**Background**

We sell industrial robots from a catalogue to builders of assembly cells. They ask for a long-reach four-axis SCARA robot arm, bolted to the cell's table, that places light parts fast and sometimes carries a heavy one. It runs from our existing separate controller, which supplies 200 V servo motors and 24 V for brakes and signals. We expect to sell 400 a year. It is a middle-priced machine: cost matters, but accuracy comes first.

**Goals**

- Reach 1000 mm, and work as close as 300 mm to the first axis, over a sweep of at least 240°.
- Vertical stroke 420 mm. The tool end must get at least 150 mm below the table's face and 200 mm above it.
- Carry 5 kg at full performance and 20 kg at reduced acceleration.
- Top speeds with 5 kg: 300°/s at the first axis, 540°/s at the second, 2200 mm/s vertically and 1100°/s in tool rotation, over ±360°.
- Turn tools of up to 0.5 kg m² at reduced speed.
- Repeat a position within ±0.03 mm.
- Hold the load when power fails, and let an operator free the tool by hand afterwards.
- Keep its position for a year switched off.

**Constraints**

- Mass at most 60 kg; it is placed by crane.
- Foot within 280 × 200 mm, held by M10 bolts. Plugs may overhang at the rear.
- Tools clamp on a Ø25 h7 shaft end, at least 25 mm of it free.
- The user needs 8 inputs, 8 outputs and four air lines (two 6 mm, two 8 mm) on the outer arm.
- A 100 N sideways pull where these services enter the outer arm must do no harm.
- The motors of the first two axes must be exchangeable without taking the joints apart.
- Dry factory air. No grease may drip on the work.

The designer's answer:

**What the reach and payload ask**

The worst case is the stretched arm. With the shaft's own 1.2 kg, 20 kg weighs 21.2 × 9.81 = 208 N, one metre from the first axis. I estimate 180 N m of tilt from the arms' weight and 85 N m from their swing. The joint bearing at the shoulder therefore governs the design.

**Arms and axes**

1. **The tool shaft does the lifting.** A column that lifts the whole arm would move about 50 kg with the load. At 5 m/s² that takes 50 × 14.8 = 740 N, against 21.2 × 14.8 = 314 N for a sliding shaft (the quill).

2. **The arms are 550 and 450 mm long.** To reach in to 300 mm, the elbow must fold 147°. It gets ±152°, which brings the quill to 261 mm. The shoulder gets ±132°.

3. **Strain-wave reducers drive both arm joints.** A planetary gearbox with 3 arcmin of play would lose 0.87 mm at 1000 mm. Both joints use the same size 32 unit, Ø142, which fits inside the Ø154 arm end and brings its own crossed-roller bearing.
   - Shoulder: 1 kW and 81:1 give 3.18 × 81 × 0.7 = 180 N m rated, 395 N m peak. 300°/s takes 4,050 rpm.
   - Elbow: 750 W and 51:1 give 85 N m rated, 250 N m peak. 540°/s takes 4,590 rpm; 81:1 would ask 7,290.

4. **The shoulder bearing limits the lift.** It allows 580 N m. After 180 and 85, 315 N remain at the quill. The controller therefore caps the lift drive at 600 N up to 5 kg, falling to 350 N with 20 kg.

5. **The base is cast iron, the arms A356 aluminium.** The base stands still, so its mass costs no acceleration, and iron is stiffer in the same outline. The first arm is a closed beam, 98 mm wide at its waist. The quill's 315 × 0.725 = 228 N m, 85 from the swing and about 100 from the outer arm's weight put about 6 MPa on it, so stiffness governs, not strength. Steel rings, 5 mm thick, keep the output bolts' heads off the cast arm. An M5 bolt's preload of about 12 kN, and up to 4 × 580 / (16 × 0.1) = 1,450 N from the tilt, put about 500 MPa on the 27 mm² under its head. Mild steel would yield at 235 MPa, so the rings are S690QL, which yields at 690.

**One shaft that lifts and turns**

6. **A Ø25 ball screw spline carries two rotating nuts.** A separate screw would need a second long shaft and a moving bridge in the nose. The cost is coupling: the lift motor must turn along with every roll.

7. **The lift uses one belt at 45:20.** With a 50 mm lead, 400 W gives 323 N rated. 2200 mm/s takes 2,640 rpm at the nut and 5,940 at the motor. The motor's 1.9 N m brake holds 1.9 × 2.25 × 2π / 0.05 = 537 N before friction, against 208 N.

8. **The roll uses a 12:1 gearhead and a 33:22 belt.** The belt alone would give under 2 N m rated, and a 0.5 kg m² tool would need over 5 s to reach speed. At 18:1 the joint has 21 N m rated and 30 N m peak, so it takes under 0.5 s even at rated torque. Play in this gearhead turns the tool but doesn't shift its axis, so a planetary is good enough. The peak pulls 30 / 0.042 = 714 N in a belt that allows 1,500 N.

9. **Both nuts must share one axis.** The spline nut's bore and two dowel holes are finished in one set-up of the frame. The screw nut's plate drops onto those dowels, one in a round hole and one in a slot, so scatter in their 99 mm spacing can't jam it.

10. **Lift, shoulder and elbow end on urethane; the roll is limited in software.** The quill's collars meet rings 2 mm past the stroke. M12 screws with padded heads meet cast lugs just past the arms' ranges. The shoulder's peak puts 395 / 0.084 = 4.7 kN on its stop.

**Services over the arm**

11. **The harness arches over the arm in a Ø36 conduit.** Motors and wave generators fill both joint axes; a path inside would need hollow reducers and offset motors. The bundle fills about half of the 28 mm bore. Swivels at both ends let it follow the arm.

12. **A bridge on two legs takes the conduit's pull.** It stands on the elbow's adapter, so the ABS cover carries nothing. A sheet channel braces the legs sideways. The user's power, signals and air end on a panel fixed to the frame, so no lead of the robot ends on the cover, which slides up the conduit for service.

13. **A lithium pack keeps the encoders' turn counts.** 5 Ah / 0.3 mA = 16,700 h. It rides with its board on a tray behind the rear panel.

14. **A battery at the controller feeds the release button.** On the controller's 24 V alone, the button would be dead whenever the supply is. Each robot therefore comes with a sealed 24 V, 1.2 Ah battery with charger and fuse, which is wired into the button's line at the controller. Both brakes take 2 × 0.3 = 0.6 A, so even half the charge frees the tool for 0.6 / 0.6 = 1 h. Diodes keep the battery from feeding the dead controller.

**Making 400 a year**

- Base, first arm and frame: sand cast round one core each, then milled and painted. Patterns are affordable at this volume; the shapes need draft and machining stock.
- Cover: 3 mm ABS formed over a raised tool, then routed. Lower cover: moulded ABS.
- Adapters, collars and conduit sockets: turned. Both pilots of an adapter are bored in one chucking, so motor and reducer line up.
- Large pulleys: sawn from toothed bar. Nut plate: milled.
- Panels, legs, brace, bolt rings and sliding motor plates: laser cut, and bent where needed.
- Shoulder lid: spun.
- Cut edges on base, first arm and shoulder lid: broken by 0.3 to 0.5 mm, by a note on the drawings, since square ones would cut hands and leads. The model shows them square.
- Bought: motors, reducers, gearhead, ball screw spline, belts, pinions, seals, conduit and fittings.

**Assembly and service**

1. Lower the shoulder motor on its adapter into the base; add reducer and wave generator.
2. Set the first arm on and bolt it from above. Build the elbow drive into the frame, set it on the arm and bolt it from below.
3. Fit spline nut, roll drive and lift drive, then lower the quill with its screw nut and plate onto the dowels.
4. Tension the belts. The roll's plate has a screw on each side, so it doesn't cock.
5. Fit the user panel and harness head, plug in, then thread the cover over the conduit's free foot.
6. Fit lower cover and collars, lead the harness into the base, and close it with the bottom plate and the wired rear panel.

To change an arm motor, take off the covers and the lid at its joint, then remove the plug in the hub, the wave generator's end screw and the motor's four screws. The joint stays bolted. The shoulder's motor leaves through the bottom, so the robot must come off its table.

**Check against the brief**

| Target | Verdict |
|---|---|
| Reach 1000, inner 300 mm, sweep 240° | met: 1000, 261, 264° |
| Stroke and tool height | met: 420 mm, from 196 below to 224 above the table's face |
| 5 and 20 kg | by calculation within 580 N m, except when the lift's brake stops a sinking load, but with almost no margin, and 265 of it are estimates: to be worked out from the parts' weights, the lift's cap set to match, and tested |
| Speeds | ratios fit; motor speeds to be tested |
| Roll ±360°, 0.5 kg m² | range met in software; tool stop to be tested |
| ±0.03 mm | to be tested |
| Holding and hand release | holding by brakes on lift and roll: to be tested. Hand release: met by calculation, after an emergency stop from the controller's 24 V, and with the supply dead for 1 h from the battery in the button's line |
| Position for a year | met by calculation: 1.9 years with a fresh pack |
| 60 kg | met: 49 kg budget; I estimate nearer 52. Four M8 eye bolt seats on the first arm serve the crane |
| Foot 280 × 200 | met: about 252 × 181, with six M10 bolts |
| Shaft end | met: Ø25 h7, 28 mm free |
| Signals and air | met: 8 in, 8 out, four lines |
| 100 N pull | estimated 0.35 mm of sway in a 0.5 mm gap; to be tested |
| Motor exchange | met, with the robot off its table for the shoulder |
| No grease drips | O-rings and lip seals close the arm joints, but the greased quill runs bare; to be tested, and if it sheds grease it needs a wiper or bellows |
| Cost | not costed; needs quotes for 400 a year before release |
| Existing controller | supplies the 200 V and 24 V; whether it can cap the lift by payload and couple it to the roll must still be asked |

Weak spots that stay open:

- The stops don't absorb 20 kg at full reach and top speed, over 400 J. The controller must exclude that case. Since a stop is there for when the controller fails, the shoulder's also need dampers for this energy, to be worked out and tested. In the 12° of sweep to spare at each end they must push with at least 400 / 0.21 + 395 = 2,300 N m, nearly six times the motor's peak, so the stops' screws and lug must be made stronger to match, and both arm joints checked for that blow. The elbow's stop must be worked out likewise, for at least 0.5 × 21.2 × (0.45 × 9.42)² = 190 J, and the lift's rings for 0.5 × (21.2 + 8) × 2.2² = 71 J, of which the 8 kg stand for the drive's inertia.
- The lift's brake, stopping 20 kg that sinks, pulls about 21.2 × (9.81 + (537 − 208) / 29.2) = 447 N at the quill, with 8 kg for the drive's inertia. With the arms' 180 that passes 580 N m: the bearing's static limit must be checked, or a weaker brake chosen.
- Lift and roll at top speed together can ask 6,350 rpm of the lift motor. The controller must slow one of them to what the motor allows.
- The roll belt is set to about 360 N a strand. A hard brake stop, estimated at 905 N, can slacken one side, and the belt may jump a tooth. The setting must rise above 905 / 2 = 453 N; the gearhead's shaft bears 1,400 N.
- Some leads have no grip of their own. They need ties to fixed parts, which aren't drawn.

The model that follows doesn't have the dampers and the stronger stops yet. It can't go into production until they are settled.

design.py (build123d, millimetres) builds the pieces and their assembly, and ends with product, the parts list, where each made piece names the folder of its shop programs. Its other words: bodies: what moves as one, the first standing still; joins: how the copies of a body hold; joints: a tree, each at 0 in the pose drawn; couples: gears, screws, belts and cables; cables: drawn only; order: each copy with the way it comes from, and how far; show: about six seconds of the product at work; stands: false if it is held, hung or bolted down; mounted: what a wall, door or bench holds; part_of: the larger machine; yearly: how many are made in a year; spec: the ratings, loads, sizes and flows of such a product; drives: what moves each axis; tools: tool points with their payload; unit: two parts of one bought reducer or screw; tolerances: datums, sizes and fits that matter, by piece. Part 1 of 4:

FILE: design.py
"""Four-axis SCARA robot: 1000 mm reach, 420 mm stroke, 20 kg payload.

Each link has its origin on its own axis at floor height, and points along -x.
"""

import functools
import math
from typing import NamedTuple

from build123d import *


# ---------------------------------------------------------------- axes
ARM_1, ARM_2 = 550, 450
SHOULDER_RANGE, ELBOW_RANGE, ROLL_RANGE, STROKE = 132, 152, 360, 420
SHOULDER_ANGLE, ELBOW_ANGLE = -32, 52
LIFT_UP = 61

PITCH = {3: 0.5, 4: 0.7, 5: 0.8, 6: 1, 8: 1.25, 10: 1.5, 12: 1.75}  # ISO 261 coarse threads
CLEAR = {3: 3.4, 4: 4.5, 5: 5.5, 6: 6.6, 8: 9, 10: 11}  # ISO 273 medium holes
LEAD_IN = 0.5
PLAY = 0.04  # on the diameter of a spigot in its H7 seat


class Holes(NamedTuple):
    """Like holes from one face. Depth is signed along the axis; at holds (x, y), or (y, z) for the axis X and (x, z) for Y."""

    name: str
    kind: str  # drill, ream, spot face, countersink, tap, tap through
    d: float
    at: list
    face: float
    depth: float
    axis: str = "Z"
    fine: float = 0

    @property
    def pitch(self):
        return self.fine or PITCH[self.d]

    @property
    def core(self):
        return round(self.d - (0.2 if self.kind == "ream" else self.pitch) + 0.001, 1)

    @property
    def drilled(self):
        return abs(self.depth) + (2.5 * self.pitch if self.kind == "tap" else 1 if self.kind == "ream" else 0)


def polar(r, angle, x=0):
    return (x + r * math.cos(math.radians(angle)), r * math.sin(math.radians(angle)))


def ring(circle, count, start=0, x=0):
    return [polar(circle / 2, start + 360 * k / count, x) for k in range(count)]


def both(*points):
    return [(x, side * y) for x, y in points for side in (-1, 1)]


def slope(angle):
    return math.tan(math.radians(angle))


# ---------------------------------------------------------------- bought drives and their adapters
class Motor(NamedTuple):
    side: float
    pilot: float
    circle: float
    screw: int
    flange: float
    shaft: float
    shaft_length: float
    stator: float
    brake: float
    encoder: float


SHOULDER_MOTOR = Motor(80, 70, 90, 6, 10, 19, 35, 112, 0, 28)  # 1 kW
ELBOW_MOTOR = SHOULDER_MOTOR._replace(stator=96)  # 750 W
QUILL_MOTOR = Motor(60, 50, 70, 4, 8, 14, 30, 72, 32, 24)  # 400 W with brake
MOTOR_PILOT_H, MOTOR_SOCKET = 3, (11, 16, 16)
MOTOR_KEY, PINION_KEY = (6, 18), (5, 25)  # DIN 6885 A: width, length

# Both reducers are hat-type strain-wave units of size 32: flexspline and outer ring are fixed, the circular spline is the output.
SHOULDER_GEAR, ELBOW_GEAR = 80, 50  # nominal ratios; this way round they give one more
TILT_ALLOWED, ARM_TILT, SWING_TILT = 580, 180, 85  # N m on the shoulder's crossed rollers: allowed running; from the stretched arms' weight; from their swing at top speed
QUILL_FORCE = (TILT_ALLOWED - ARM_TILT - SWING_TILT) * 1000 / (ARM_1 + ARM_2)  # the 315 N that this leaves for the lift at full reach
GEAR_D, GEAR_CIRCLE, GEAR_SCREWS, GEAR_RING_T, GEAR_PILOT, GEAR_PILOT_H, GEAR_LENGTH = 142, 132, 12, 24, 105, 4, 44
OUTPUT_D, OUTPUT_CIRCLE, OUTPUT_SCREWS, OUTPUT_SEAL, OUTPUT_PILOT, HUB_T = 110, 100, 16, 84, 3, 16
CAM_D, CAM_Z, CAM_T, CAM_WEB = 78, 26, 16, 6
ADAPTER_T, ADAPTER_FLANGE_T, ADAPTER_CIRCLE, ADAPTER_SPIGOT_D, ADAPTER_SINK, SPIGOT_PLAY = 22, 12, 125, 110, 6.5, 0.12
CORD, GLAND_W, GLAND_H = 2, 2.7, 1.5  # O-ring and its seat: 25% squeeze
SHAFT_END = SHOULDER_MOTOR.shaft_length - ADAPTER_T  # above a reducer's input face
BOLT_RING, BOLT_RING_T = (114, 86), 5  # steel between the output bolts' heads and the cast arm

# A sealed plug in each hub of the first arm opens the way to the cam screw. With that and its own four screws out, a motor is drawn off its
# wave generator, and the joint stays bolted: the elbow's goes up and out between the harness legs, the shoulder's through the base's bottom.
PLUG_THREAD, PLUG_PITCH, PLUG_LENGTH, PLUG_HEAD, PLUG_KEY = 16, 1.5, 12, (22, 5), 8  # ISO 9974-4

# The roll's two-stage planetary gearhead bears 45 N m, and 1400 N of belt pull on its shaft; the brake asks 25 N m and about 1100 N.
GEARHEAD_RATIO, GEARHEAD_D, GEARHEAD_LENGTH, GEARHEAD_PILOT, GEARHEAD_PILOT_H, GEARHEAD_CIRCLE = 12, 70, 80, 52, 5, 62
GEARHEAD_SHAFT, GEARHEAD_SHAFT_LENGTH = 16, 36

# An arm's stop is an M12 cap screw, its head sunk in the casting and padded with urethane; it meets a cast lug 3 degrees past the range.
STOP_SCREW, STOP_HEAD, STOP_SINK, STOP_PAD = (12, 25), (18, 12), 3.5, (26, 8)  # diameter and length

# ---------------------------------------------------------------- base
BASE_H, BASE_R, BASE_HALF, BASE_REAR, BASE_WAIST_X = 204, 69.5, 62, 172, 70
BASE_WALL, BASE_ROOF, BASE_RING_T, BASE_LIP_W, BASE_LIP_H = 9, 12, 19, 8, 17
CAST_DRAFT = 1
FOOT_FRONT, FOOT_REAR, FOOT_HALF, FOOT_T, FOOT_R, FOOT_BLEND = -75, 176, 90, 11, 18, 9
BASE_RIB_W, BASE_RIB_OUT, BASE_EDGE = 22, 2, 2
CONDUIT_X, CONDUIT_THREAD, CONDUIT_PITCH, CONDUIT_BORE = 140, 36, 1.5, 28
FLOOR_BOLT_Y, FLOOR_BOLT_Z = 77, 10
FLOOR_BOLTS = both((-44, FLOOR_BOLT_Y), (96, FLOOR_BOLT_Y), (120, FLOOR_BOLT_Y))
BASE_LUG, BASE_LUG_TOP = (79.5, 100, 25), 213  # from x, to x, width
PANEL_X, PANEL_Z, PANEL_W, PANEL_H, PANEL_T, PANEL_R = 171, 108, 104, 164, 3, 9
WINDOW_W, WINDOW_H, EARTH_Z, EARTH_NOTCH = 78, 140, 31.5, 10
BOTTOM_Z, BOTTOM_T, BOTTOM_HALF, BOTTOM_REAR, BOTTOM_R = 5, 1.5, 66, 168, 12
SEAT_GAP = 0.5  # round a lid in its recess

FOOT_HOLES = Holes("floor bolt holes", "drill", CLEAR[10], FLOOR_BOLTS, 0, FOOT_T + FOOT_BLEND)
FOOT_DOWELS = Holes("floor dowel holes", "ream", 6, both((-11, 83)), 0, FOOT_T + 1)
FOOT_SPARES = Holes("jacking threads", "tap through", 8, both((-61, FLOOR_BOLT_Y)), 0, FOOT_T + 1)
FOOT_SPOTS = Holes("floor bolt seats", "spot face", 20, FLOOR_BOLTS, FOOT_T + FOOT_BLEND, FLOOR_BOLT_Z - FOOT_T - FOOT_BLEND)
BOTTOM_TAPS = Holes("bottom plate threads", "tap", 4, both(polar(61, 135), (60, 58), (150, 58)), BOTTOM_Z, 8)
BASE_ADAPTER_TAPS = Holes("adapter threads", "tap", 6, ring(ADAPTER_CIRCLE, GEAR_SCREWS, 180 / GEAR_SCREWS), BASE_H, -12)
BASE_USER_TAPS = Holes("user threads", "tap", 5, both((155, 49)), BASE_H, -7)
BASE_CONDUIT_TAP = Holes("conduit thread", "tap through", CONDUIT_THREAD, [(CONDUIT_X, 0)], BASE_H, -BASE_ROOF, fine=CONDUIT_PITCH)
PANEL_TAPS = Holes("rear panel threads", "tap through", 4, [(y, PANEL_Z + z) for y in (-45, 45) for z in (-70, 0, 70)], PANEL_X, -12, "X")
BASE_EARTH_TAP = Holes("earth stud thread", "tap through", 4, [(0, EARTH_Z)], PANEL_X, -7, "X")
BASE_FRONT_TAP = Holes("front thread", "tap through", 8, [(0, 170)], -BASE_R - BASE_RIB_OUT - 1, 14, "X")
BASE_FRONT_SINK = BASE_FRONT_TAP._replace(name="front countersink", kind="countersink", d=13, depth=2.5)

# ---------------------------------------------------------------- first arm
ARM_R, ARM_WAIST, ARM_BOTTOM, ARM_TOP, ARM_CROWN, ARM_RAMP_R, ARM_EDGE = 77, 49, 210, 297, 313, 135, 3
ARM_WALL, ARM_THROAT_W, ARM_THROAT_END = 9, 52, 104
ARM_RIB_W, ARM_RIB_R = 16, 80
ARM_PAD_H, ARM_PAD_ENDS = 1.5, (-ARM_1 + 80, -120)  # a faced pad under each end is the datum of both reducers' seats
RELIEF_Z, RELIEF_R, STOP_R, STOP_ANGLE = 214, (78.5, 102), 88, 28  # the track of the base's lug, and the stops in it
SHOULDER_Z = BASE_H + ADAPTER_FLANGE_T  # the reducer's input face
SHOULDER_OUT = SHOULDER_Z + GEAR_LENGTH
SHOULDER_ROOM_R, SHOULDER_ROOF, BOLT_SEAT_D = GEAR_D / 2 + 1, SHOULDER_OUT - OUTPUT_PILOT, BOLT_RING[0] + 1
LID_R, LID_T, LID_DOME_R, LID_RISE, LID_CIRCLE = 69, 1.5, 59, 11, 128
LID_Z = ARM_CROWN - LID_T
ELBOW_FACE, ELBOW_FACE_R, ARM_LUG_R, ARM_LUG_ANGLE, ARM_LUG_TOP, ARM_LUG_HOLE_R = 294, 113, 89, 18, 302, 104
ELBOW_OUT = ELBOW_FACE - OUTPUT_PILOT
ELBOW_Z = ELBOW_OUT + GEAR_LENGTH  # the reducer's input face
ELBOW_SEAT = ELBOW_Z - GEAR_RING_T  # its outer ring lies on the frame here
ELBOW_ROOM_R, ELBOW_LID_Z = 58, ARM_BOTTOM + 3.5

ARM_SHOULDER_HOLES = Holes("shoulder bolt holes", "drill", CLEAR[5], ring(OUTPUT_CIRCLE, OUTPUT_SCREWS), SHOULDER_OUT + HUB_T, -HUB_T)
ARM_ELBOW_HOLES = Holes("elbow bolt holes", "drill", CLEAR[5], ring(OUTPUT_CIRCLE, OUTPUT_SCREWS, x=-ARM_1), ELBOW_OUT, -HUB_T)
LID_TAPS = Holes("shoulder lid threads", "tap", 3, ring(LID_CIRCLE, 6), LID_Z, -8)
ELBOW_LID_TAPS = Holes("elbow lid threads", "tap", 3, ring(LID_CIRCLE, 6, 30, -ARM_1), ELBOW_LID_Z, 8)
ARM_USER_TAPS = Holes("user threads", "tap through", 5, [(-245, 0), (-233, 0)], ARM_TOP, -ARM_WALL)
ARM_PAD_SPOTS = Holes("room of the stops' pads", "spot face", STOP_PAD[0] + 1, both(polar(STOP_R, 180 - STOP_ANGLE)), ARM_BOTTOM, RELIEF_Z - ARM_BOTTOM)
ARM_STOP_SINKS = Holes("seats of the stops' heads", "spot face", STOP_HEAD[0] + 0.2, ARM_PAD_SPOTS.at, RELIEF_Z, STOP_SINK)
ARM_STOP_TAPS = Holes("stop threads", "tap", STOP_SCREW[0], ARM_PAD_SPOTS.at, RELIEF_Z + STOP_SINK, STOP_SCREW[1] + 3)
KEY_HOLES = [Holes("key hole", "tap through", PLUG_THREAD, [(x, 0)], z, -HUB_T, fine=PLUG_PITCH) for x, z in ((0, SHOULDER_OUT + HUB_T), (-ARM_1, ELBOW_OUT))]

# The seats take eye bolts JIS B 1168 M8 (collar 16, shank 15, 80 kg each) on their whole collar. A bevel on the ramp's high side lets the ring turn.
EYE_SPOTS = Holes("eye bolt seats", "spot face", 18, [*ARM_PAD_SPOTS.at, (-STOP_R, 0)], ARM_CROWN, -5.5)
EYE_BEVELS = EYE_SPOTS._replace(name="room of the rings", kind="countersink", d=24, depth=-3)
EYE_TAPS = Holes("eye bolt threads", "tap", 8, EYE_SPOTS.at, EYE_SPOTS.face + EYE_SPOTS.depth, -20)
LUG_SPOT = Holes("eye bolt seat in the lug", "spot face", EYE_SPOTS.d, [(ARM_LUG_HOLE_R - ARM_1, 0)], ARM_LUG_TOP, -2)
LUG_TAP = EYE_TAPS._replace(kind="tap through", at=LUG_SPOT.at, face=LUG_SPOT.face + LUG_SPOT.depth)
ARM_THROUGH_HOLES = Holes("through holes under the eye bolts", "drill", EYE_TAPS.core, ARM_PAD_SPOTS.at + LUG_SPOT.at, ARM_BOTTOM, ARM_CROWN - ARM_BOTTOM)

# ---------------------------------------------------------------- belt drives
class Profile(NamedTuple):
    """A timing belt's teeth: the pitch line's height over the pulley, the belt's back, and the pulley's groove."""

    name: str
    pitch: float
    line: float
    back: float
    depth: float
    groove_r: float
    tip_r: float


# The lift's belt, 5GT, allows 28 N of pull a mm of width: 420 N, of which the peak asks 135.
# The roll's, 8YU, allows 60 N a mm: 1500 N, of which the peak asks 715, and the brake, when it stops a heavy tool, 905.
FINE, COARSE = Profile("5GT", 5, 0.57, 1.5, 2, 1.5, 0.5), Profile("8YU", 8, 0.69, 2, 3.1, 2.4, 0.8)
GROOVE_FLARE = 10


class Pulley(NamedTuple):
    profile: Profile
    teeth: int

    @property
    def pitch_r(self):
        return self.teeth * self.profile.pitch / 2 / math.pi

    @property
    def r(self):
        return round(self.pitch_r - self.profile.line, 2)

    @property
    def back_r(self):
        return self.r + self.profile.back


class Belt(NamedTuple):
    """A belt from a wheel on the quill to a pinion; z is its lower edge."""

    wheel: Pulley
    pinion: Pulley
    length: float
    width: float
    z: float

    @property
    def centres(self):
        large, small = self.wheel.pitch_r, self.pinion.pitch_r
        free = self.length - math.pi * (large + small)
        return round((free + math.sqrt(free**2 - 8 * (large - small) ** 2)) / 4, 1)


LIFT_BELT = Belt(Pulley(FINE, 45), Pulley(FINE, 20), 400, 15, 350)
ROLL_BELT = Belt(Pulley(COARSE, 33), Pulley(COARSE, 22), 720, 25, 322.5)
LIFT_X, ROLL_X = LIFT_BELT.centres - ARM_2, ROLL_BELT.centres - ARM_2
ROLL_WHEEL_Z, ROLL_WHEEL_H, LIFT_WHEEL_Z, LIFT_WHEEL_H = 322, 26, 366, 17
PINION_RIM, PINION_FLANGE, PINION_HUB_D, PINION_HUB_H, PINION_SCREW, END_WASHER = 2, 3, 28, 7, 5, (21, 3)

# ---------------------------------------------------------------- second arm's frame
FRAME_TOP, FRAME_FLANGE_T, FRAME_BOTTOM, FRAME_WALL, FRAME_DRAFT = 374, 7, 313, 6, 1.5
FRAME_R, FRAME_HALF, FRAME_NOSE_R, KNEE_X = 83, 74, 55.5, -200
FRAME_FLOOR, FRAME_BOSS_Z = FRAME_BOTTOM + FRAME_WALL, 297
CHIN_X, CHIN_Z, NOTCH_X, BEVEL = -368, 303, -252, 10
NOSE_Z, NOSE_BEVEL_Z, NOSE_FACE_R, NOSE_TAB_X, NOSE_TAB_HALF = 289, 300, 42, -397, 38
BLISTER_X, BLISTER_R, BLISTER_Z = -238, 19, 301
FRAME_LUG, FRAME_LUG_Z, FRAME_STOP_R, FRAME_STOP_Z = (-115, -78, 32), 304, 98, 334  # the boss of the elbow's stop: from x, to x, width
FRAME_RIBS, BOSS_R = (-150, -82), 6.5
FRAME_RIB = [(8, FRAME_FLOOR - 1), (8, FRAME_FLOOR - 0.1), (3.2, FRAME_FLOOR - 0.1), (2.5, 340)]  # half widths and heights
NUT_SEAT, NUT_WELL_R, FRAME_BORE, FRAME_EARTHS = 309, 44, OUTPUT_D + 2, both((-120, 60))
DECK_Z, DECK, DECK_STOCK = 359, (-272, -152, 118, 11), 2.5  # the low bosses' milled level: from x, to x, width, corner
BELT_ROOM, PINION_FLOOR = 3, FRAME_FLOOR - 1  # milled round the roll belt and under its pinion


class Slide(NamedTuple):
    """A plate that slides to tension a belt: where it lies, the pilot and screw holes of what it carries, and the y of each tension screw's tab."""

    x: float
    z: float
    pilot: float
    holes: Holes
    tabs: tuple

    @property
    def posts(self):
        return [(SLIDE_X, y) for y in self.tabs]

    @property
    def washers(self):
        return [p for p in SLIDE_SCREWS if p not in self.posts]

    @property
    def tension_taps(self):
        return Holes("tension threads", "tap through", 4, [(y, TAB_HOLE_Z) for y in self.tabs], TAB_X + SLIDE_T, -SLIDE_T, "X")


SLIDE_X, SLIDE_Y, SLIDE_T, SLIDE_MARGIN, SLIDE_TRAVEL = 22, 48, 4, 12, 10
SLIDE_SCREWS, FLANGE_SCREWS = both((-SLIDE_X, SLIDE_Y), (SLIDE_X, SLIDE_Y)), ring(QUILL_MOTOR.circle, 4, 45)
LIFT_SLIDE = Slide(LIFT_X, FRAME_TOP, QUILL_MOTOR.pilot, Holes("motor threads", "tap through", 4, FLANGE_SCREWS, SLIDE_T, -SLIDE_T), (SLIDE_Y,))
# The roll's belt is drawn taut by a screw on each side of it, so that its plate doesn't cock in the slots
ROLL_SLIDE = Slide(ROLL_X, DECK_Z, GEARHEAD_PILOT, Holes("gearhead screw holes", "drill", CLEAR[5], ring(GEARHEAD_CIRCLE, 4, 45), SLIDE_T, -SLIDE_T), (SLIDE_Y, -SLIDE_Y))
TAB_X, TAB_W, TAB_H, TAB_HOLE_Z = SLIDE_X + SLIDE_MARGIN + 5 + SLIDE_T, 14, 19, 13  # its inner face
POST_D, POST_H, TENSION_SCREW = 10, 14, 30
WASHER, LOCK_WASHER, M4_NUT = (10, 5.3, 1), (8, 4.3, 0.5), (4, 7, 3.2)  # ISO 7089 M5; DIN 6798 A 4.3; ISO 4032

# ---------------------------------------------------------------- ball screw spline
QUILL_D, QUILL_BORE, QUILL_BOTTOM, QUILL_LENGTH, LEAD, BALL = 25, 18, 163, 629, 50, 4  # tool end 25 h7
ZERO_FLAT, ZERO_FLAT_H, ZERO_ANGLE = 0.7, 20, 135  # marks the roll's origin on the tool end
COLLAR_D, TOP_COLLAR_T, LOW_COLLAR_T, TOOL_END, SET_ANGLE, DIMPLE = 42, 14, 16, 28, 45, 1
SLIT_W, CLAMP_Y, CLAMP_SEAT, CLAMP_ANGLE = 1.5, 16.5, 5, 170  # the top collars' slit and clamp screw
SNAP_WIRE = 2  # DIN 7993 A 25, between the top collars: it takes the blow on the lower one
SNAP_Z = QUILL_LENGTH - TOP_COLLAR_T + SNAP_WIRE / 2
NUT_BODY, NUT_FLANGE, NUT_CIRCLE, NUT_FLANGE_T, NUT_RING_H = 66, 86, 75, 7, 18  # 25 mm rotary nuts
NUT_HUB, NUT_NOSE, NUT_TAIL, PULLEY_CIRCLE = 52, 34, 40, 44
SPLINE_NUT = (274, 325, 334)  # heights of tail, pulley face and nose
SCREW_NUT = (393, 357, 335)
BUMPER_T, BUFFER_T = 4, 10  # urethane, met 2 mm past the top and the bottom of the stroke
PULLEY_WEB, PULLEY_RECESS = 6, 56
ROLL_WHEEL_PILOT, LIFT_WHEEL_PILOT = SPLINE_NUT[1] - ROLL_WHEEL_Z, LIFT_WHEEL_Z - SCREW_NUT[1]
NUT_PLATE_T, NUT_PLATE_R, NUT_PLATE_KNEE, NUT_PLATE_HALF, NUT_PLATE_END = 12, 50, 36, 55, 75
NUT_PLATE_TOP = FRAME_TOP + NUT_PLATE_T
NUT_PLATE_SCREWS = both((42, 49.5), (68, 49.5))
NUT_PLATE_DOWELS, DOWEL, DOWEL_SUNK = both((55, 49.5)), (6, 20), 12  # ISO 2338 m6 in the frame's H7 holes: they put the screw nut on the spline nut's axis, and take its side load
HOLE_DOWEL, SLOT_DOWEL = NUT_PLATE_DOWELS  # a reamed hole places the plate, and a slot that points at it keeps it from turning
DOWEL_SLOT_W, DOWEL_SLOT_TRAVEL, DOWEL_FLANK_PLACE = DOWEL[0] + PLAY, 1, 0.015  # width; length of the straight flanks; plus or minus on each

# ---------------------------------------------------------------- cover
COVER_T, COVER_DRAFT, COVER_TOP, COVER_R, COVER_NOSE_R, COVER_EDGE = 3, 2.7, 597, 76.5, 57, 11
RIM_BOTTOM, RIM_R, RIM_NOSE_R, RIM_EDGE = 361, 92.5, 75, 4.5
RIM_TOP = FRAME_TOP + COVER_T
SLOPE_X, SLOPE_ANGLE, SLOPE_BLEND, BROW_X, BROW_ANGLE, BROW_BLEND = -256, 27, 50, -385, 38, 250
TOWER_R, TOWER_TOP, TOWER_DRAFT, TOWER_BLEND = 26.5, 601, 1.5, 7
RECESS_H, RECESS_RAMP = 1.2, 25
ROOF_X, ROOF_HALF, ROOF_R, ROOF_CORNER = -80, 40, 53, 5  # the top plate; the cover lifts off past it
BRIDGE_WINDOW_X, BRIDGE_WINDOW_R = -67, 30
USER_DOWN, USER_RECESS, USER_WINDOW = 56, (80, 84), (62, 58)  # middle down the slope; length and width
ROOF_SCREWS = [*both((-72, 33.5), (14, 33.5)), (47, 0)]
USER_SCREWS = both((-29, 35.5), (29, 35.5))
RIM_SCREWS = both(polar(66.5, 135, -ARM_2), (KNEE_X + 10, 84), polar(84.5, 45))
LAMP_X, LAMP_D, LAMP_H, LAMP_THREAD, BUTTON_AT = -50, 31, 14, 22, (-31, 19)
ROOF_Z, ROOF_T, BRIDGE_T = COVER_TOP - RECESS_H, 5, 6  # the top plate's upper face
LEG_Z, LEG_T, LEG_W, LEG_Y, LEG_TOE, LEG_HEAD = ELBOW_Z + ADAPTER_T, 3, 48, 52, 68, 36  # the legs stand on the elbow's adapter
LEG_SCREWS, LEG_TOP_SCREWS = both((-17, 61), (17, 61)), both((-15, 41), (15, 41))
BRACE_X, BRACE_END, BRACE_Z = -43, -9, (12, 217)  # the web's inner face and the flanges' ends; from and to, above the legs' feet
BRACE_SCREWS = [(-17, 22), (-17, 207)]  # x and height on each leg
BRACE_GATE, BRACE_WINDOW, BRACE_CORNER = (80, 146), (56, 80, 80), 10  # the cables' gate: width, sill; the motor's air: width, height, middle
ROOF_EARTH = (BUTTON_AT[0], -BUTTON_AT[1])  # the top plate's earth stud, its head flush and white
USER_PANEL, USER_TOE, USER_FOOT_W, USER_FOOT_SCREWS = (74, 80), -241, 110, both((-249, SLIDE_Y))  # the user panel stands on the frame
USER_GATE, USER_GATE_Z = (56, 76), 522  # the tubes pass its leg here
LOW_COVER_R, LOW_COVER_T, LOW_COVER_D, LOW_COVER_H, LOW_COVER_WALL, LOW_COVER_SINK, MOULD_DRAFT = 41.5, 6, 53.5, 31, 3, 7.5, 1
LOW_COVER_SCREWS = both(polar(37.5, 126), (47, 33))


def shifted(points, origins):
    return [(x + a, y + b) for a, b in origins for x, y in points]


def at_quill(points):
    return shifted(points, [(-ARM_2, 0)])


FRAME_GEAR_TAPS = Holes("reducer threads", "tap through", 5, ring(GEAR_CIRCLE, GEAR_SCREWS), FRAME_BOSS_Z, ELBOW_SEAT - FRAME_BOSS_Z)
FRAME_NUT_TAPS = Holes("spline nut threads", "tap through", 5, ring(NUT_CIRCLE, 6, 30, -ARM_2), NOSE_Z, NUT_SEAT - NOSE_Z)
FRAME_BOSS_TAPS = Holes("motor plate and nut plate threads", "tap", 5, shifted(SLIDE_SCREWS, [(LIFT_X, 0)]) + at_quill(NUT_PLATE_SCREWS), FRAME_TOP, -15)
FRAME_DOWEL_HOLES = Holes("nut plate dowel holes", "ream", DOWEL[0], at_quill(NUT_PLATE_DOWELS), FRAME_TOP, -DOWEL_SUNK)
FRAME_DECK_TAPS = Holes("gearhead plate and user panel threads", "tap", 5, shifted(SLIDE_SCREWS, [(ROLL_X, 0)]) + USER_FOOT_SCREWS, DECK_Z, -15)
FRAME_EARTH_TAPS = Holes("earth threads", "tap", 4, FRAME_EARTHS, FRAME_TOP, -11)
FRAME_RIM_TAPS = Holes("cover threads", "tap through", 3, RIM_SCREWS, FRAME_TOP, -FRAME_FLANGE_T - 1)
FRAME_LOW_TAPS = Holes("lower cover threads", "tap", 3, at_quill(LOW_COVER_SCREWS), NOSE_Z, 7)
FRAME_STOP_SINK = ARM_STOP_SINKS._replace(at=[(-FRAME_STOP_R, 0)], face=FRAME_LUG_Z)
FRAME_STOP_TAP = Holes("stop thread", "tap through", STOP_SCREW[0], FRAME_STOP_SINK.at, FRAME_LUG_Z + STOP_SINK, FRAME_STOP_Z - FRAME_LUG_Z - STOP_SINK)

# ---------------------------------------------------------------- conduit, plugs and board
SOCKET_D, SOCKET_AF, SOCKET_STUB, SOCKET_RELIEF, RELIEF_DEPTH = 47, 44, 11, 3, 1.2
BASE_STUB, ARM_STUB, CLAMP_D, CLAMP_H, CLAMP_THREAD = 19, 13, 40, 16, 8
GLAND_WASHER = (46, 36.4, 1)  # toothed: it bonds the arm's socket to the top plate's bare underside
THROAT_ANGLE, THROAT_BLEND = 30, 6  # the arm socket's bore narrows to the cables without an edge
BASE_SOCKET_H, BASE_SOCKET_FOOT, BASE_SOCKET_NECK, ARM_SOCKET_H, ARM_SOCKET_TAP = 23, 7, 40, 26, 13
SLEEVE_D, SLEEVE_H, GLAND_D, GLAND_LENGTH = 57, 30, 57, 38
FOOT_NUT, ELBOW_NUT = (9, 28), (5, 18)  # the plain band and the ribs of each fitting's cap
ELBOW_COLLAR, ELBOW_D, ELBOW_BEND_R, ELBOW_TILT, ELBOW_REACH, ELBOW_RIB = (54, 8), 44, 24, 45, 36, (4, 14)
CONDUIT_D = 36
CONDUIT_ARCH = [(10, 441, 81), (168, 706, 36), (410, 771, -3)]  # distance from its foot, height, heading
AIR = {6: (14, 17), 8: (16, 19)}  # tube: thread (pitch 1) and hexagon of a bulkhead union
AIR_OUT, AIR_IN, AIR_NUT_T = 11, 16, 4
USER_AIR, USER_SUB = {6: both((-3, 13)), 8: both((19, 13))}, (-22, 0)
REAR_AIR, REAR_SIGNAL, REAR_ENCODER, REAR_POWER = {6: [(-27, 32), (-27, 11)], 8: [(-27, -11), (-27, -34)]}, (11, -18), (11, -36), (17, 26)
REAR_EARTHS = {(-10, 50): 90, (-20, 62): 0, (-30, 50): -90}  # a stud for each earth lead, and the way its terminal points
POWER_FLANGE, POWER_CUT, POWER_SCREWS = (38, 70), (24, 52), both((-14.5, 31), (14.5, 31))
BOARD_X, BOARD, BOARD_T, BOARD_HOLES, STANDOFF = 90, (56, 72), 1.6, both((-23, 31), (23, 31)), (4.2, 8)
BOARD_ENCODERS, BOARD_TRUNK, BOARD_BATTERY, BOARD_SPARE = [(-11, y) for y in (24, 8, -8, -24)], (8, 0), (21, -18), (21, 18)
BATTERY_X, BATTERY, BATTERY_SCREWS, HOLDER_T = 142, (30, 52, 15), both((0, 31)), 2
TRAY_X, TRAY_Z, TRAY_W, TRAY_T, TRAY_TOP, TRAY_SCREWS = 58, 43, 72, 3, 62, [(-24, 57), (24, 57)]  # board and battery come out with the rear panel
PANEL_OUT = PANEL_X - TRAY_X + 10  # drawn out so far, the tray stands clear of the base
TERMINAL_T, TERMINAL_R, TERMINAL_H = 0.8, 8.5, 9


class Sub(NamedTuple):
    """A D-sub socket, IEC 60807: its poles, and the distance of its jack posts."""

    poles: int
    span: float

    @property
    def posts(self):
        return [(-self.span / 2, 0), (self.span / 2, 0)]

    @property
    def cut(self):
        return self.span - 5, 11


SIGNAL_SUB, ENCODER_SUB = Sub(25, 47), Sub(15, 33.3)  # two shell sizes, so that the 24 V plug cannot go into the encoders' socket
JACK_POST = (5, 5.5, 5)  # across flats, height, length of its stud

UP = (Align.CENTER, Align.CENTER, Align.MIN)


# ================================================================ features
def disc(d, z0, z1, at=((0, 0),), mode=Mode.ADD):
    with Locations(*[(x, y, min(z0, z1)) for x, y in at]):
        Cylinder(d / 2, abs(z1 - z0), align=UP, mode=mode)


def bore(d, z0, z1, at=((0, 0),)):
    disc(d, z0, z1, at, Mode.SUBTRACT)


def seat(d, mouth, floor, x=0):
    """A bore with a lead-in at its mouth."""
    bore(d, mouth, floor, [(x, 0)])
    with Locations(Plane((x, 0, mouth), z_dir=(0, 0, floor - mouth))):
        Cone(d / 2 + LEAD_IN, d / 2, LEAD_IN, align=UP, mode=Mode.SUBTRACT)


def mouths(holes):
    way = math.copysign(1, holes.depth)
    if holes.axis == "X":
        return [Plane((holes.face, y, z), z_dir=(way, 0, 0)) for y, z in holes.at]
    if holes.axis == "Y":
        return [Plane((x, holes.face, z), z_dir=(0, way, 0)) for x, z in holes.at]
    return [Plane((x, y, holes.face), z_dir=(0, 0, way)) for x, y in holes.at]


def drill(*sets):
    for holes in sets:
        with Locations(*mouths(holes)):
            if holes.kind == "countersink":
                Cone(holes.d / 2, holes.d / 2 - abs(holes.depth), abs(holes.depth), align=UP, mode=Mode.SUBTRACT)
            else:
                Cylinder(holes.d / 2, abs(holes.depth), align=UP, mode=Mode.SUBTRACT)
            if holes.kind in ("tap", "ream"):
                Cylinder(holes.core / 2, holes.drilled, align=UP, mode=Mode.SUBTRACT)


def lead_ins(holes):
    return holes._replace(kind="countersink", d=holes.d + 2 * LEAD_IN, depth=math.copysign(LEAD_IN, holes.depth))


def countersinks(holes):
    """For ISO 10642 heads, over clearance holes."""
    return holes._replace(kind="countersink", d=2 * holes.d, depth=math.copysign(holes.d / 2, holes.depth))


def section(points, plane=Plane.XZ):
    with BuildSketch(plane) as sketch:
        with BuildLine():
            Polyline(*points, close=True)
        make_face()
    return sketch.sketch


def turn(points, mode=Mode.ADD, x=0):
    """Revolves a section of (r, z) about the upright at x."""
    revolve(section([(x + r, z) for r, z in points]), Axis((x, 0, 0), (0, 0, 1)), mode=mode)


def drafted(plan, z0, z1, angle, mode=Mode.ADD):
    """A plan at z0, seen from the side of z1, and drawn in by the angle on its way there."""
    plane = Plane((0, 0, z0), x_dir=(1, 0, 0), z_dir=(0, 0, z1 - z0))
    return extrude(plane * plan.face(), abs(z1 - z0), taper=angle, mode=mode)


def level(shape, z):
    return shape.edges().filter_by(lambda e: abs(e.bounding_box().min.Z - z) + abs(e.bounding_box().max.Z - z) < 0.01)


def oblong(x0, x1, width, corner=0):
    with BuildSketch() as sketch:
        with Locations(((x0 + x1) / 2, 0)):
            RectangleRounded(x1 - x0, width, corner) if corner else Rectangle(x1 - x0, width)
    return sketch.sketch


def round_plan(r, x=0):
    with BuildSketch() as sketch:
        with Locations((x, 0)):
            Circle(r)
    return sketch.sketch


def tangent_angle(r, x, y):
    """Where the line from (x, y) touches the circle of radius r about the origin, on its upper side."""
    return math.degrees(math.atan2(y, x) + math.acos(r / math.hypot(x, y)))


def d_plan(r, rear, half, corner):
    """Round in front, square behind."""
    with BuildSketch() as sketch:
        with BuildLine():
            x, y = polar(r, tangent_angle(r, rear, half))
            ThreePointArc((x, y), (-r, 0), (x, -y))
            FilletPolyline((x, -y), (rear, -half), (rear, half), (x, y), radius=corner)
        make_face()
    return sketch.sketch


# ================================================================ base
def base_plan(grow, corner):
    r, half, rear = BASE_R + grow, BASE_HALF + grow, BASE_REAR + grow
    x, y = polar(r, tangent_angle(r, BASE_WAIST_X, half))
    with BuildSketch() as sketch:
        with BuildLine():
            ThreePointArc((x, y), (-r, 0), (x, -y))
            Polyline((x, -y), (BASE_WAIST_X, -half), (rear, -half), (rear, half), (BASE_WAIST_X, half), (x, y))
        make_face()
        fillet(sketch.vertices().filter_by_position(Axis.X, BASE_WAIST_X - 1, BASE_WAIST_X + 1), 300)
        fillet(sketch.vertices().group_by(Axis.X)[-1], corner)
    return sketch.sketch


def base_lug_plan(grow=0):
    return oblong(BASE_LUG[0] - grow, BASE_LUG[1] + grow, BASE_LUG[2] + 2 * grow, 1 + grow)


def base_skin(stock=0):
    spread = (BASE_H - FOOT_T) * slope(CAST_DRAFT)
    with BuildPart() as part:
        extrude(Plane.XY.offset(-stock) * oblong(2 * FOOT_FRONT, 2 * FOOT_REAR, 4 * FOOT_HALF), FOOT_T + stock)
        drafted(base_plan(spread, 9), FOOT_T, BASE_H, CAST_DRAFT)
        fillet(level(part, FOOT_T).filter_by(lambda e: abs(e.center().Y) < FOOT_HALF and FOOT_FRONT - 5 < e.center().X < FOOT_REAR + 5), FOOT_BLEND)
        drafted(oblong(FOOT_FRONT - 0.3, FOOT_REAR + 0.3, 2 * FOOT_HALF + 0.6, FOOT_R), -stock, BASE_H + stock, CAST_DRAFT, Mode.INTERSECT)
        flanks = part.faces().filter_by(lambda f: f.bounding_box().min.Z < 1 < f.bounding_box().max.Z)
        fillet(ShapeList(e for f in flanks for e in f.edges() if e.bounding_box().min.Z > FOOT_T - 1), BASE_EDGE)
        fillet(level(part, BASE_H), BASE_EDGE)
        if stock:
            extrude(part.faces().sort_by(Axis.Z)[-1], stock, taper=15)
        drafted(oblong(-BASE_R - BASE_RIB_OUT - spread, -BASE_R + 10, BASE_RIB_W), FOOT_T - BASE_EDGE, BASE_H + stock, CAST_DRAFT)
        drafted(base_lug_plan(stock), BASE_H, BASE_LUG_TOP + stock, stock and 3)
    return part.part


def base_room(stock=0):
    """One core: the hollow, its openings above and below, and the rear window with the panel's recess."""
    spread = (BASE_H - BASE_LIP_H) * slope(CAST_DRAFT)
    with BuildPart() as part:
        drafted(base_plan(spread - BASE_WALL, 9), BASE_LIP_H, BASE_H - BASE_ROOF, CAST_DRAFT)
        fillet(level(part, BASE_LIP_H) + level(part, BASE_H - BASE_ROOF), 3)
        turn([(0, BASE_H - BASE_RING_T), (BASE_R - 4, BASE_H - BASE_RING_T), (BASE_R + 12, BASE_H - BASE_ROOF + 1), (0, BASE_H - BASE_ROOF + 1)], Mode.SUBTRACT)
        disc(ADAPTER_SPIGOT_D - 2 * stock, BASE_H - BASE_RING_T, BASE_H + stock)
        extrude(Plane.XY.offset(-stock) * base_plan(spread - BASE_WALL - BASE_LIP_W, 9), BASE_LIP_H + stock)
        extrude(PANEL_PLANE * window_plan(), -BASE_WALL - 2)
        extrude(PANEL_PLANE * panel_plan(2 * SEAT_GAP), BASE_WALL)
    return part.part


def bottom_plan(grow=0):
    return d_plan(BOTTOM_HALF + grow, BOTTOM_REAR + grow, BOTTOM_HALF + grow, BOTTOM_R + grow)


def panel_plan(grow=0):
    """The rear panel: x along the base's y, y upward."""
    return oblong(-PANEL_W / 2 - grow, PANEL_W / 2 + grow, PANEL_H + 2 * grow, PANEL_R + grow)


def window_plan():
    return oblong(-WINDOW_W / 2, WINDOW_W / 2, WINDOW_H, PANEL_R)


PANEL_PLANE = Plane((PANEL_X, 0, PANEL_Z), x_dir=(0, 1, 0), z_dir=(1, 0, 0))


def make_base():
    with BuildPart() as part:
        add(base_skin())
        add(base_room(), mode=Mode.SUBTRACT)
        seat(ADAPTER_SPIGOT_D, BASE_H, BASE_H - BASE_RING_T)
        extrude(bottom_plan(SEAT_GAP), BOTTOM_Z, mode=Mode.SUBTRACT)
        drill(FOOT_HOLES, FOOT_DOWELS, FOOT_SPARES, FOOT_SPOTS, BOTTOM_TAPS, BASE_ADAPTER_TAPS)
        drill(BASE_USER_TAPS, BASE_CONDUIT_TAP, PANEL_TAPS, BASE_EARTH_TAP, BASE_FRONT_TAP, BASE_FRONT_SINK)
    return part.part


# ================================================================ first arm
def arm_plan(grow=0):
    """Two round ends, joined by two hollow arcs that touch them."""
    flank = ((ARM_1 / 2) ** 2 + ARM_WAIST**2 - ARM_R**2) / (2 * (ARM_R - ARM_WAIST))
    r, waist = ARM_R + grow, ARM_WAIST + grow
    x, y = polar(r, math.degrees(math.atan2(flank + ARM_WAIST, -ARM_1 / 2)))
    with BuildSketch() as sketch:
        with BuildLine():
            ThreePointArc((x, -y), (r, 0), (x, y))
            ThreePointArc((x, y), (-ARM_1 / 2, waist), (-ARM_1 - x, y))
            ThreePointArc((-ARM_1 - x, y), (-ARM_1 - r, 0), (-ARM_1 - x, -y))
            ThreePointArc((-ARM_1 - x, -y), (-ARM_1 / 2, -waist), (x, -y))
        make_face()
    return sketch.sketch


def arm_lug_plan(end=ELBOW_FACE_R + 7):
    with BuildSketch() as sketch:
        Polygon(*[polar(r, a, -ARM_1) for r, a in ((ARM_LUG_R, -ARM_LUG_ANGLE), (end, -ARM_LUG_ANGLE), (end, ARM_LUG_ANGLE), (ARM_LUG_R, ARM_LUG_ANGLE))], align=None)
        fillet(sketch.vertices(), 4)
    return sketch.sketch


def arm_skin(stock=0):
    """As cast: the elbow's face, the lid's seat and the wells are machined out of it."""
    with BuildPart() as part:
        drafted(arm_plan(), ARM_BOTTOM, ARM_CROWN + 1, CAST_DRAFT)
        with BuildSketch(Plane.XZ) as sky:
            with BuildLine():
                FilletPolyline((0, ARM_CROWN), (ARM_R + 3, ARM_CROWN), (ARM_RAMP_R, ARM_TOP), (2 * ARM_1, ARM_TOP), radius=20)
                Polyline((2 * ARM_1, ARM_TOP), (2 * ARM_1, ARM_CROWN + 5), (0, ARM_CROWN + 5), (0, ARM_CROWN))
            make_face()
        revolve(axis=Axis.Z, mode=Mode.SUBTRACT)
        flanks = part.faces().filter_by(lambda f: f.bounding_box().size.Z > 50)
        fillet(ShapeList(e for f in flanks for e in f.edges() if e.bounding_box().size.Z < 20), ARM_EDGE)
        drafted(oblong(ARM_R - 8, ARM_RIB_R + 0.8, ARM_RIB_W), ARM_BOTTOM, ARM_CROWN, CAST_DRAFT)
        drafted(arm_lug_plan(), ARM_TOP - 1, ARM_LUG_TOP, 3)
        drafted(oblong(*ARM_PAD_ENDS, 4 * ARM_R), ARM_BOTTOM, ARM_BOTTOM + ARM_PAD_H, 45, Mode.SUBTRACT)
        if stock:
            extrude(part.faces().filter_by(Plane.XY).group_by(Axis.Z)[0], stock, taper=15)
    return part.part


def arm_room(stock=0):
    """One core: the room of the shoulder's reducer, the hollow beam, and the room under the elbow."""
    low, high = ARM_BOTTOM + ARM_WALL, ARM_TOP - ARM_WALL
    with BuildPart() as beam:
        with BuildSketch(Plane.XY.offset(low)):
            add(arm_plan(-ARM_WALL - 1))
            add(oblong(-ARM_1 + ELBOW_FACE_R + 6, -ARM_THROAT_END, 2 * ARM_R), mode=Mode.INTERSECT)
        extrude(amount=high - low)
        fillet(beam.edges(), 6)
    with BuildPart() as throat:
        extrude(Plane.XY.offset(low + 3) * oblong(-ARM_THROAT_END - 10, 0, ARM_THROAT_W), SHOULDER_ROOF - low - 9)
        fillet(throat.edges().filter_by(Axis.X), 8)
    with BuildPart() as neck:
        with BuildSketch(Plane.XY.offset(low + 3)):
            add(arm_plan(-ARM_WALL - 9))
            add(oblong(-ARM_1 + 30, -ARM_1 + ELBOW_FACE_R + 18, 2 * ARM_R), mode=Mode.INTERSECT)
        extrude(amount=ELBOW_FACE - ARM_WALL - low - 6)
        fillet(neck.edges(), 5)
        bore(2 * ELBOW_ROOM_R + 6, ELBOW_OUT - HUB_T - 3, ARM_TOP, [(-ARM_1, 0)])
    with BuildPart() as part:
        disc(2 * ELBOW_ROOM_R, ARM_BOTTOM - stock, ELBOW_OUT - HUB_T - 2, [(-ARM_1, 0)])
        fillet(level(part, ELBOW_OUT - HUB_T - 2), 5)
        add([beam.part, throat.part, neck.part])
        disc(2 * (SHOULDER_ROOM_R - stock), ARM_BOTTOM - stock, SHOULDER_ROOF - stock)
        if stock:
            fillet(level(part, SHOULDER_ROOF - stock).filter_by(lambda e: e.center().X > -ARM_THROAT_END), stock)
    return part.part


def elbow_face_plan():
    with BuildSketch() as sketch:
        add(round_plan(ELBOW_FACE_R, -ARM_1))
        add(arm_lug_plan(2 * ELBOW_FACE_R), mode=Mode.SUBTRACT)
        fillet(sketch.vertices().filter_by(lambda v: math.hypot(v.X + ARM_1, v.Y) > ELBOW_FACE_R - 0.1 and v.X > -ARM_1), 6.5)
    return sketch.sketch


def make_first_arm():
    with BuildPart() as part:
        add(arm_skin())
        add(arm_room(), mode=Mode.SUBTRACT)
        extrude(oblong(ARM_RIB_R, 2 * ARM_R, ARM_R), ARM_CROWN, mode=Mode.SUBTRACT)
        seat(2 * SHOULDER_ROOM_R, ARM_BOTTOM, SHOULDER_ROOF)
        seat(OUTPUT_D, SHOULDER_ROOF, SHOULDER_OUT)
        turn([(RELIEF_R[0], ARM_BOTTOM), (RELIEF_R[1], ARM_BOTTOM), (RELIEF_R[1], RELIEF_Z), (RELIEF_R[0], RELIEF_Z)], Mode.SUBTRACT)
        bore(2 * (LID_R + SEAT_GAP), LID_Z, ARM_CROWN)
        bore(BOLT_SEAT_D, SHOULDER_OUT + HUB_T, ARM_CROWN)
        extrude(Plane.XY.offset(ELBOW_FACE) * elbow_face_plan(), ARM_LUG_TOP - ELBOW_FACE, mode=Mode.SUBTRACT)
        seat(OUTPUT_D, ELBOW_FACE, ELBOW_OUT, -ARM_1)
        bore(BOLT_SEAT_D, ARM_BOTTOM, ELBOW_OUT - HUB_T, [(-ARM_1, 0)])
        bore(2 * (LID_R + SEAT_GAP), ARM_BOTTOM, ELBOW_LID_Z, [(-ARM_1, 0)])
        drill(ARM_SHOULDER_HOLES, ARM_ELBOW_HOLES, LID_TAPS, ELBOW_LID_TAPS, ARM_USER_TAPS, ARM_PAD_SPOTS, ARM_STOP_SINKS, ARM_STOP_TAPS)
        drill(ARM_THROUGH_HOLES, EYE_SPOTS, EYE_BEVELS, EYE_TAPS, LUG_SPOT, LUG_TAP, *KEY_HOLES)
    return part.part


# ================================================================ second arm
def hull_plan(half, nose, tail=None):
    """Round at the nose, widening to the knee, then parallel; round about the elbow, or cut off at tail."""
    x, y = polar(nose, tangent_angle(nose, KNEE_X + ARM_2, half), -ARM_2)
    end = tail or 0
    with BuildSketch() as sketch:
        with BuildLine():
            ThreePointArc((x, y), (-ARM_2 - nose, 0), (x, -y))
            for side in (-1, 1):
                FilletPolyline((x, side * y), (KNEE_X, side * half), (end, side * half), radius=400)
            Line((end, -half), (end, half)) if tail else ThreePointArc((0, -half), (half, 0), (0, half))
        make_face()
    return sketch.sketch

def frame_half(x, z):
    """Half the frame's width between nose and knee."""
    angle = math.radians(tangent_angle(FRAME_NOSE_R, KNEE_X + ARM_2, FRAME_HALF))
    r = FRAME_NOSE_R - (FRAME_TOP - FRAME_FLANGE_T - z) * slope(FRAME_DRAFT)
    return (r - (x + ARM_2) * math.cos(angle)) / math.sin(angle)


def bevel_corners(x0, x1, size):
    """Takes both lower corners off, between x0 and x1."""
    for side in (-1, 1):
        corner = lambda x: [(side * (frame_half(x, FRAME_BOTTOM) + dy), FRAME_BOTTOM + dz) for dy, dz in ((-size - 1, -1), (2, -1), (2, size + 2))]
        loft([section(corner(x), Plane.YZ.offset(x)) for x in (x0, x1)], ruled=True, mode=Mode.SUBTRACT)


def frame_skin(stock=0):
    under = FRAME_TOP - FRAME_FLANGE_T
    nose_r = FRAME_NOSE_R - (under - FRAME_BOTTOM) * slope(FRAME_DRAFT)
    with BuildPart() as elbow:
        drafted(round_plan(FRAME_R), under, FRAME_BOSS_Z, FRAME_DRAFT)
        fillet(level(elbow, FRAME_BOSS_Z), 4)
        if stock:
            extrude(elbow.faces().sort_by(Axis.Z)[0], stock, taper=15)
    with BuildPart() as chin:
        step = (under - FRAME_BOTTOM) * slope(FRAME_DRAFT)
        drafted(hull_plan(FRAME_HALF - step, FRAME_NOSE_R - step, tail=-1), FRAME_BOTTOM, CHIN_Z, 45)
        extrude(Plane.XY.offset(CHIN_Z) * oblong(CHIN_X, 0, 2 * FRAME_R), BEVEL, mode=Mode.SUBTRACT)
    with BuildPart() as round_nose:
        extrude(Plane.XY.offset(FRAME_BOTTOM) * oblong(-2 * ARM_2, 0, 2 * FRAME_R), -FRAME_R)
        flare = (nose_r - NOSE_FACE_R) / (NOSE_BEVEL_Z - NOSE_Z)
        turn([(0, NOSE_Z - stock), (NOSE_FACE_R - flare * stock, NOSE_Z - stock), (nose_r, NOSE_BEVEL_Z), (nose_r + 0.4, FRAME_BOTTOM), (0, FRAME_BOTTOM)], Mode.SUBTRACT, -ARM_2)
    with BuildPart() as part:
        drafted(hull_plan(FRAME_HALF, FRAME_NOSE_R, tail=-1), under, NOSE_Z - stock - 1, FRAME_DRAFT)
        add(round_nose.part, mode=Mode.SUBTRACT)
        bevel_corners(CHIN_X, NOTCH_X, BEVEL)
        add(elbow.part)
        gap = COVER_T + 2 - stock * slope(3)
        drafted(hull_plan(RIM_R - gap, RIM_NOSE_R - gap), FRAME_TOP + stock, under, 3)
        fillet(part.faces().filter_by(Plane.XY).filter_by_position(Axis.Z, under - 0.1, under + 0.1)[0].inner_wires()[0].edges(), 2)
        add(chin.part)
        spread = (CHIN_Z - NOSE_Z) * slope(20)
        drafted(oblong(-ARM_2 - spread, NOSE_TAB_X + spread, 2 * (NOSE_TAB_HALF + spread), 12), CHIN_Z, NOSE_Z - stock, 20)
        drafted(round_plan(BLISTER_R, BLISTER_X), FRAME_BOTTOM, BLISTER_Z, 15)
        drafted(oblong(*FRAME_LUG, 12), FRAME_BOTTOM, FRAME_LUG_Z, 3)
    return part.part


def frame_room():
    """The tub's inside, round its bosses and ribs."""
    grow = FRAME_FLANGE_T * slope(FRAME_DRAFT) - FRAME_WALL
    hull, nut_screws = hull_plan(FRAME_HALF + grow, FRAME_NOSE_R + grow, tail=-1), at_quill(NUT_PLATE_SCREWS)
    bosses = [(x, x, -y) for x, y in [*shifted(SLIDE_SCREWS, [(LIFT_X, 0)]), *FRAME_DECK_TAPS.at, *FRAME_EARTHS]]  # seen from below
    bosses += [(nut_screws[0][0], nut_screws[-1][0], y) for _, y in nut_screws[:2]]
    with BuildSketch() as plan:
        add([hull, round_plan(FRAME_R + grow)])
        for x0, x1, y in bosses:
            with Locations(((x0 + x1) / 2, y + math.copysign(20, y))):
                RectangleRounded(x1 - x0 + 2 * BOSS_R, 40 + 2 * BOSS_R, BOSS_R - 0.5, mode=Mode.SUBTRACT)
        offset(amount=-5)
        offset(amount=5)
    with BuildPart() as over_deck:
        drafted(hull, FRAME_TOP, DECK_Z + DECK_STOCK, FRAME_DRAFT)
        extrude(oblong(DECK[0], DECK[1], 2 * FRAME_R), 2 * FRAME_TOP, mode=Mode.INTERSECT)
    with BuildPart() as part:
        drafted(plan.sketch, FRAME_TOP, FRAME_FLOOR, FRAME_DRAFT)
        fillet(level(part, FRAME_FLOOR), 3)
        bevel_corners(nut_screws[-1][0], USER_FOOT_SCREWS[0][0], BEVEL + FRAME_WALL * math.sqrt(2))  # from boss to boss, a full wall behind the outer bevel
        add(over_deck.part)
        drafted(round_plan(STOP_PAD[0] / 2 + 1, -FRAME_STOP_R), FRAME_FLOOR, FRAME_STOP_Z, 5, Mode.SUBTRACT)
        with BuildSketch(Plane.XZ) as ribs:
            for x in FRAME_RIBS:
                Polygon(*[(x + side * dx, z) for side in (1, -1) for dx, z in FRAME_RIB[::side]], align=None)
            fillet(ribs.vertices().filter_by(lambda v: min(abs(abs(v.X - x) - FRAME_RIB[2][0]) for x in FRAME_RIBS) < 0.01), 3)
        extrude(amount=FRAME_R, both=True, mode=Mode.SUBTRACT)
        drafted(round_plan(BLISTER_R - FRAME_WALL, BLISTER_X), FRAME_FLOOR, BLISTER_Z + FRAME_WALL + 2, 15)
    return part.part


def belt_plan(large, small, span, x=0):
    """Two circles, the larger at x, and their tangents."""
    angle = math.degrees(math.acos((large - small) / span))
    (a, b), (c, d) = polar(large, angle, x), polar(small, angle, x + span)
    with BuildSketch() as sketch:
        with BuildLine():
            ThreePointArc((a, b), (x - large, 0), (a, -b))
            Line((a, -b), (c, -d))
            ThreePointArc((c, -d), (x + span + small, 0), (c, d))
            Line((c, d), (a, b))
        make_face()
    return sketch.sketch


PINION_ROOM_R = ROLL_BELT.pinion.r + PINION_FLANGE + SLIDE_TRAVEL / 2 + 1


def belt_way_plan():
    return belt_plan(ROLL_BELT.wheel.back_r + BELT_ROOM, ROLL_BELT.pinion.back_r + BELT_ROOM, ROLL_BELT.centres, -ARM_2)


def make_frame():
    with BuildPart() as part:
        add(frame_skin())
        add(frame_room(), mode=Mode.SUBTRACT)
        seat(GEAR_D, FRAME_FLOOR, ELBOW_SEAT)
        bore(FRAME_BORE, FRAME_BOSS_Z, ELBOW_SEAT)
        bore(2 * NUT_WELL_R, NUT_SEAT, FRAME_TOP, [(-ARM_2, 0)])
        seat(NUT_BODY, NUT_SEAT, NOSE_Z, -ARM_2)
        for plan, floor in ((oblong(*DECK), DECK_Z), (belt_way_plan(), FRAME_FLOOR), (round_plan(PINION_ROOM_R, ROLL_X), PINION_FLOOR)):
            extrude(Plane.XY.offset(floor) * plan, FRAME_TOP - floor, mode=Mode.SUBTRACT)
        drill(FRAME_GEAR_TAPS, FRAME_NUT_TAPS, FRAME_BOSS_TAPS, FRAME_DECK_TAPS, FRAME_EARTH_TAPS, FRAME_RIM_TAPS, FRAME_LOW_TAPS)
        drill(FRAME_DOWEL_HOLES, lead_ins(FRAME_DOWEL_HOLES), FRAME_STOP_SINK, FRAME_STOP_TAP)
    return part.part


USER_PLANE = Plane(Vector(SLOPE_X, 0, COVER_TOP) - Vector(1, 0, slope(SLOPE_ANGLE)).normalized() * USER_DOWN, x_dir=(1, 0, slope(SLOPE_ANGLE)), z_dir=(-slope(SLOPE_ANGLE), 0, 1))


def roof_plan(grow=0):
    with BuildSketch() as sketch:
        add(oblong(ROOF_X - grow, 2 * ROOF_R, 2 * (ROOF_HALF + grow)))
        with BuildSketch(mode=Mode.INTERSECT):
            add([round_plan(ROOF_R + grow), oblong(2 * ROOF_X, 0, 4 * ROOF_HALF)])
        fillet(sketch.vertices().filter_by(lambda v: abs(v.Y) > 1), ROOF_CORNER + grow)
    return sketch.sketch


@functools.cache
def cover_skin(inset=0, past=0):
    """The cover's outside; with inset its inside. It runs on by past, under the rim and above the tower."""
    lean = slope(COVER_DRAFT)
    ledge, top, bottom = RIM_TOP - inset, COVER_TOP - inset, RIM_BOTTOM - past
    side = inset * lean - inset / math.cos(math.radians(COVER_DRAFT))
    crest = SLOPE_X + inset * slope(SLOPE_ANGLE / 2)
    brow_x = BROW_X + inset * math.sin(math.radians((SLOPE_ANGLE + BROW_ANGLE) / 2))
    brow = (brow_x, top - (crest - brow_x) * slope(SLOPE_ANGLE))
    chin = (brow_x - 140, brow[1] - 140 * slope(BROW_ANGLE))
    with BuildPart() as part:
        drafted(hull_plan(COVER_R + side, COVER_NOSE_R + side), ledge, COVER_TOP + 5, COVER_DRAFT)
        with BuildSketch(Plane.XZ):
            with BuildLine():
                FilletPolyline(chin, brow, (crest, top), (2 * COVER_R, top), radius=[BROW_BLEND - inset, SLOPE_BLEND - inset])
                Polyline((2 * COVER_R, top), (2 * COVER_R, top + 20), (chin[0], top + 20), chin)
            make_face()
        extrude(amount=2 * COVER_R, both=True, mode=Mode.SUBTRACT)
        flanks = part.faces().filter_by(lambda f: f.bounding_box().min.Z < ledge + 1 and f.bounding_box().size.Z > 1)
        fillet(ShapeList(e for f in flanks for e in f.edges() if e.bounding_box().min.Z > ledge + 1), COVER_EDGE - inset)
        foot = RIM_TOP + 30
        drafted(round_plan(TOWER_R - inset + (TOWER_TOP - foot) * slope(TOWER_DRAFT), -ARM_2), foot, TOWER_TOP + past, TOWER_DRAFT)
        tower = part.faces().sort_by(lambda f: (f.bounding_box().max.Z, f.bounding_box().size.Z)).filter_by(GeomType.CONE)[-1]
        fillet(tower.edges().filter_by(lambda e: e.bounding_box().max.Z < TOWER_TOP - 1), TOWER_BLEND + inset)
        skirt = past * lean - inset
        drafted(hull_plan(RIM_R + skirt, RIM_NOSE_R + skirt), bottom, ledge, COVER_DRAFT)
        ledge_face = part.faces().filter_by(Plane.XY).filter_by_position(Axis.Z, ledge - 0.1, ledge + 0.1)[0]
        outer, inner = ledge_face.outer_wire().edges(), ledge_face.inner_wires()[0].edges()
        fillet(inner, RIM_EDGE + inset)
        fillet(level(part, ledge).filter_by(lambda e: any((e.center() - o.center()).length < 0.01 for o in outer)), RIM_EDGE - inset)
        grow = inset * slope(RECESS_RAMP / 2) + 1 / slope(RECESS_RAMP)
        length, width = (size + 2 * grow for size in USER_RECESS)
        under = Plane(USER_PLANE.offset(-inset).origin, USER_PLANE.x_dir, -USER_PLANE.z_dir)
        extrude(under.offset(-1) * oblong(-length / 2, length / 2, width, 6 + grow).face(), RECESS_H + 1, taper=90 - RECESS_RAMP, mode=Mode.SUBTRACT)
    return part.part


def user_window_plan():
    return oblong(-USER_WINDOW[0] / 2, USER_WINDOW[0] / 2, USER_WINDOW[1], 4)


RIM_HOLES = Holes("rim screw holes", "drill", CLEAR[3], RIM_SCREWS, RIM_TOP, -COVER_T)
RIM_SINKS = Holes("rim countersinks", "countersink", 6.8, RIM_SCREWS, RIM_TOP, -1.7)


def make_cover():
    with BuildPart() as part:
        add(cover_skin())
        add(cover_skin(COVER_T, 1), mode=Mode.SUBTRACT)
        extrude(Plane.XY.offset(COVER_TOP) * roof_plan(SEAT_GAP), -10, mode=Mode.SUBTRACT)
        extrude(USER_PLANE * user_window_plan(), -10, mode=Mode.SUBTRACT)
        with Locations(USER_PLANE):
            bore(CLEAR[3], -6, 0, USER_SCREWS)
        drill(RIM_HOLES, RIM_SINKS)
    return part.part


def low_cover_plan(inset=0):
    with BuildSketch() as sketch:
        Circle(LOW_COVER_R - inset)
        add(oblong(0, NOSE_TAB_X + ARM_2 - inset, 2 * (NOSE_TAB_HALF - inset), 6 - inset))
    return sketch.sketch
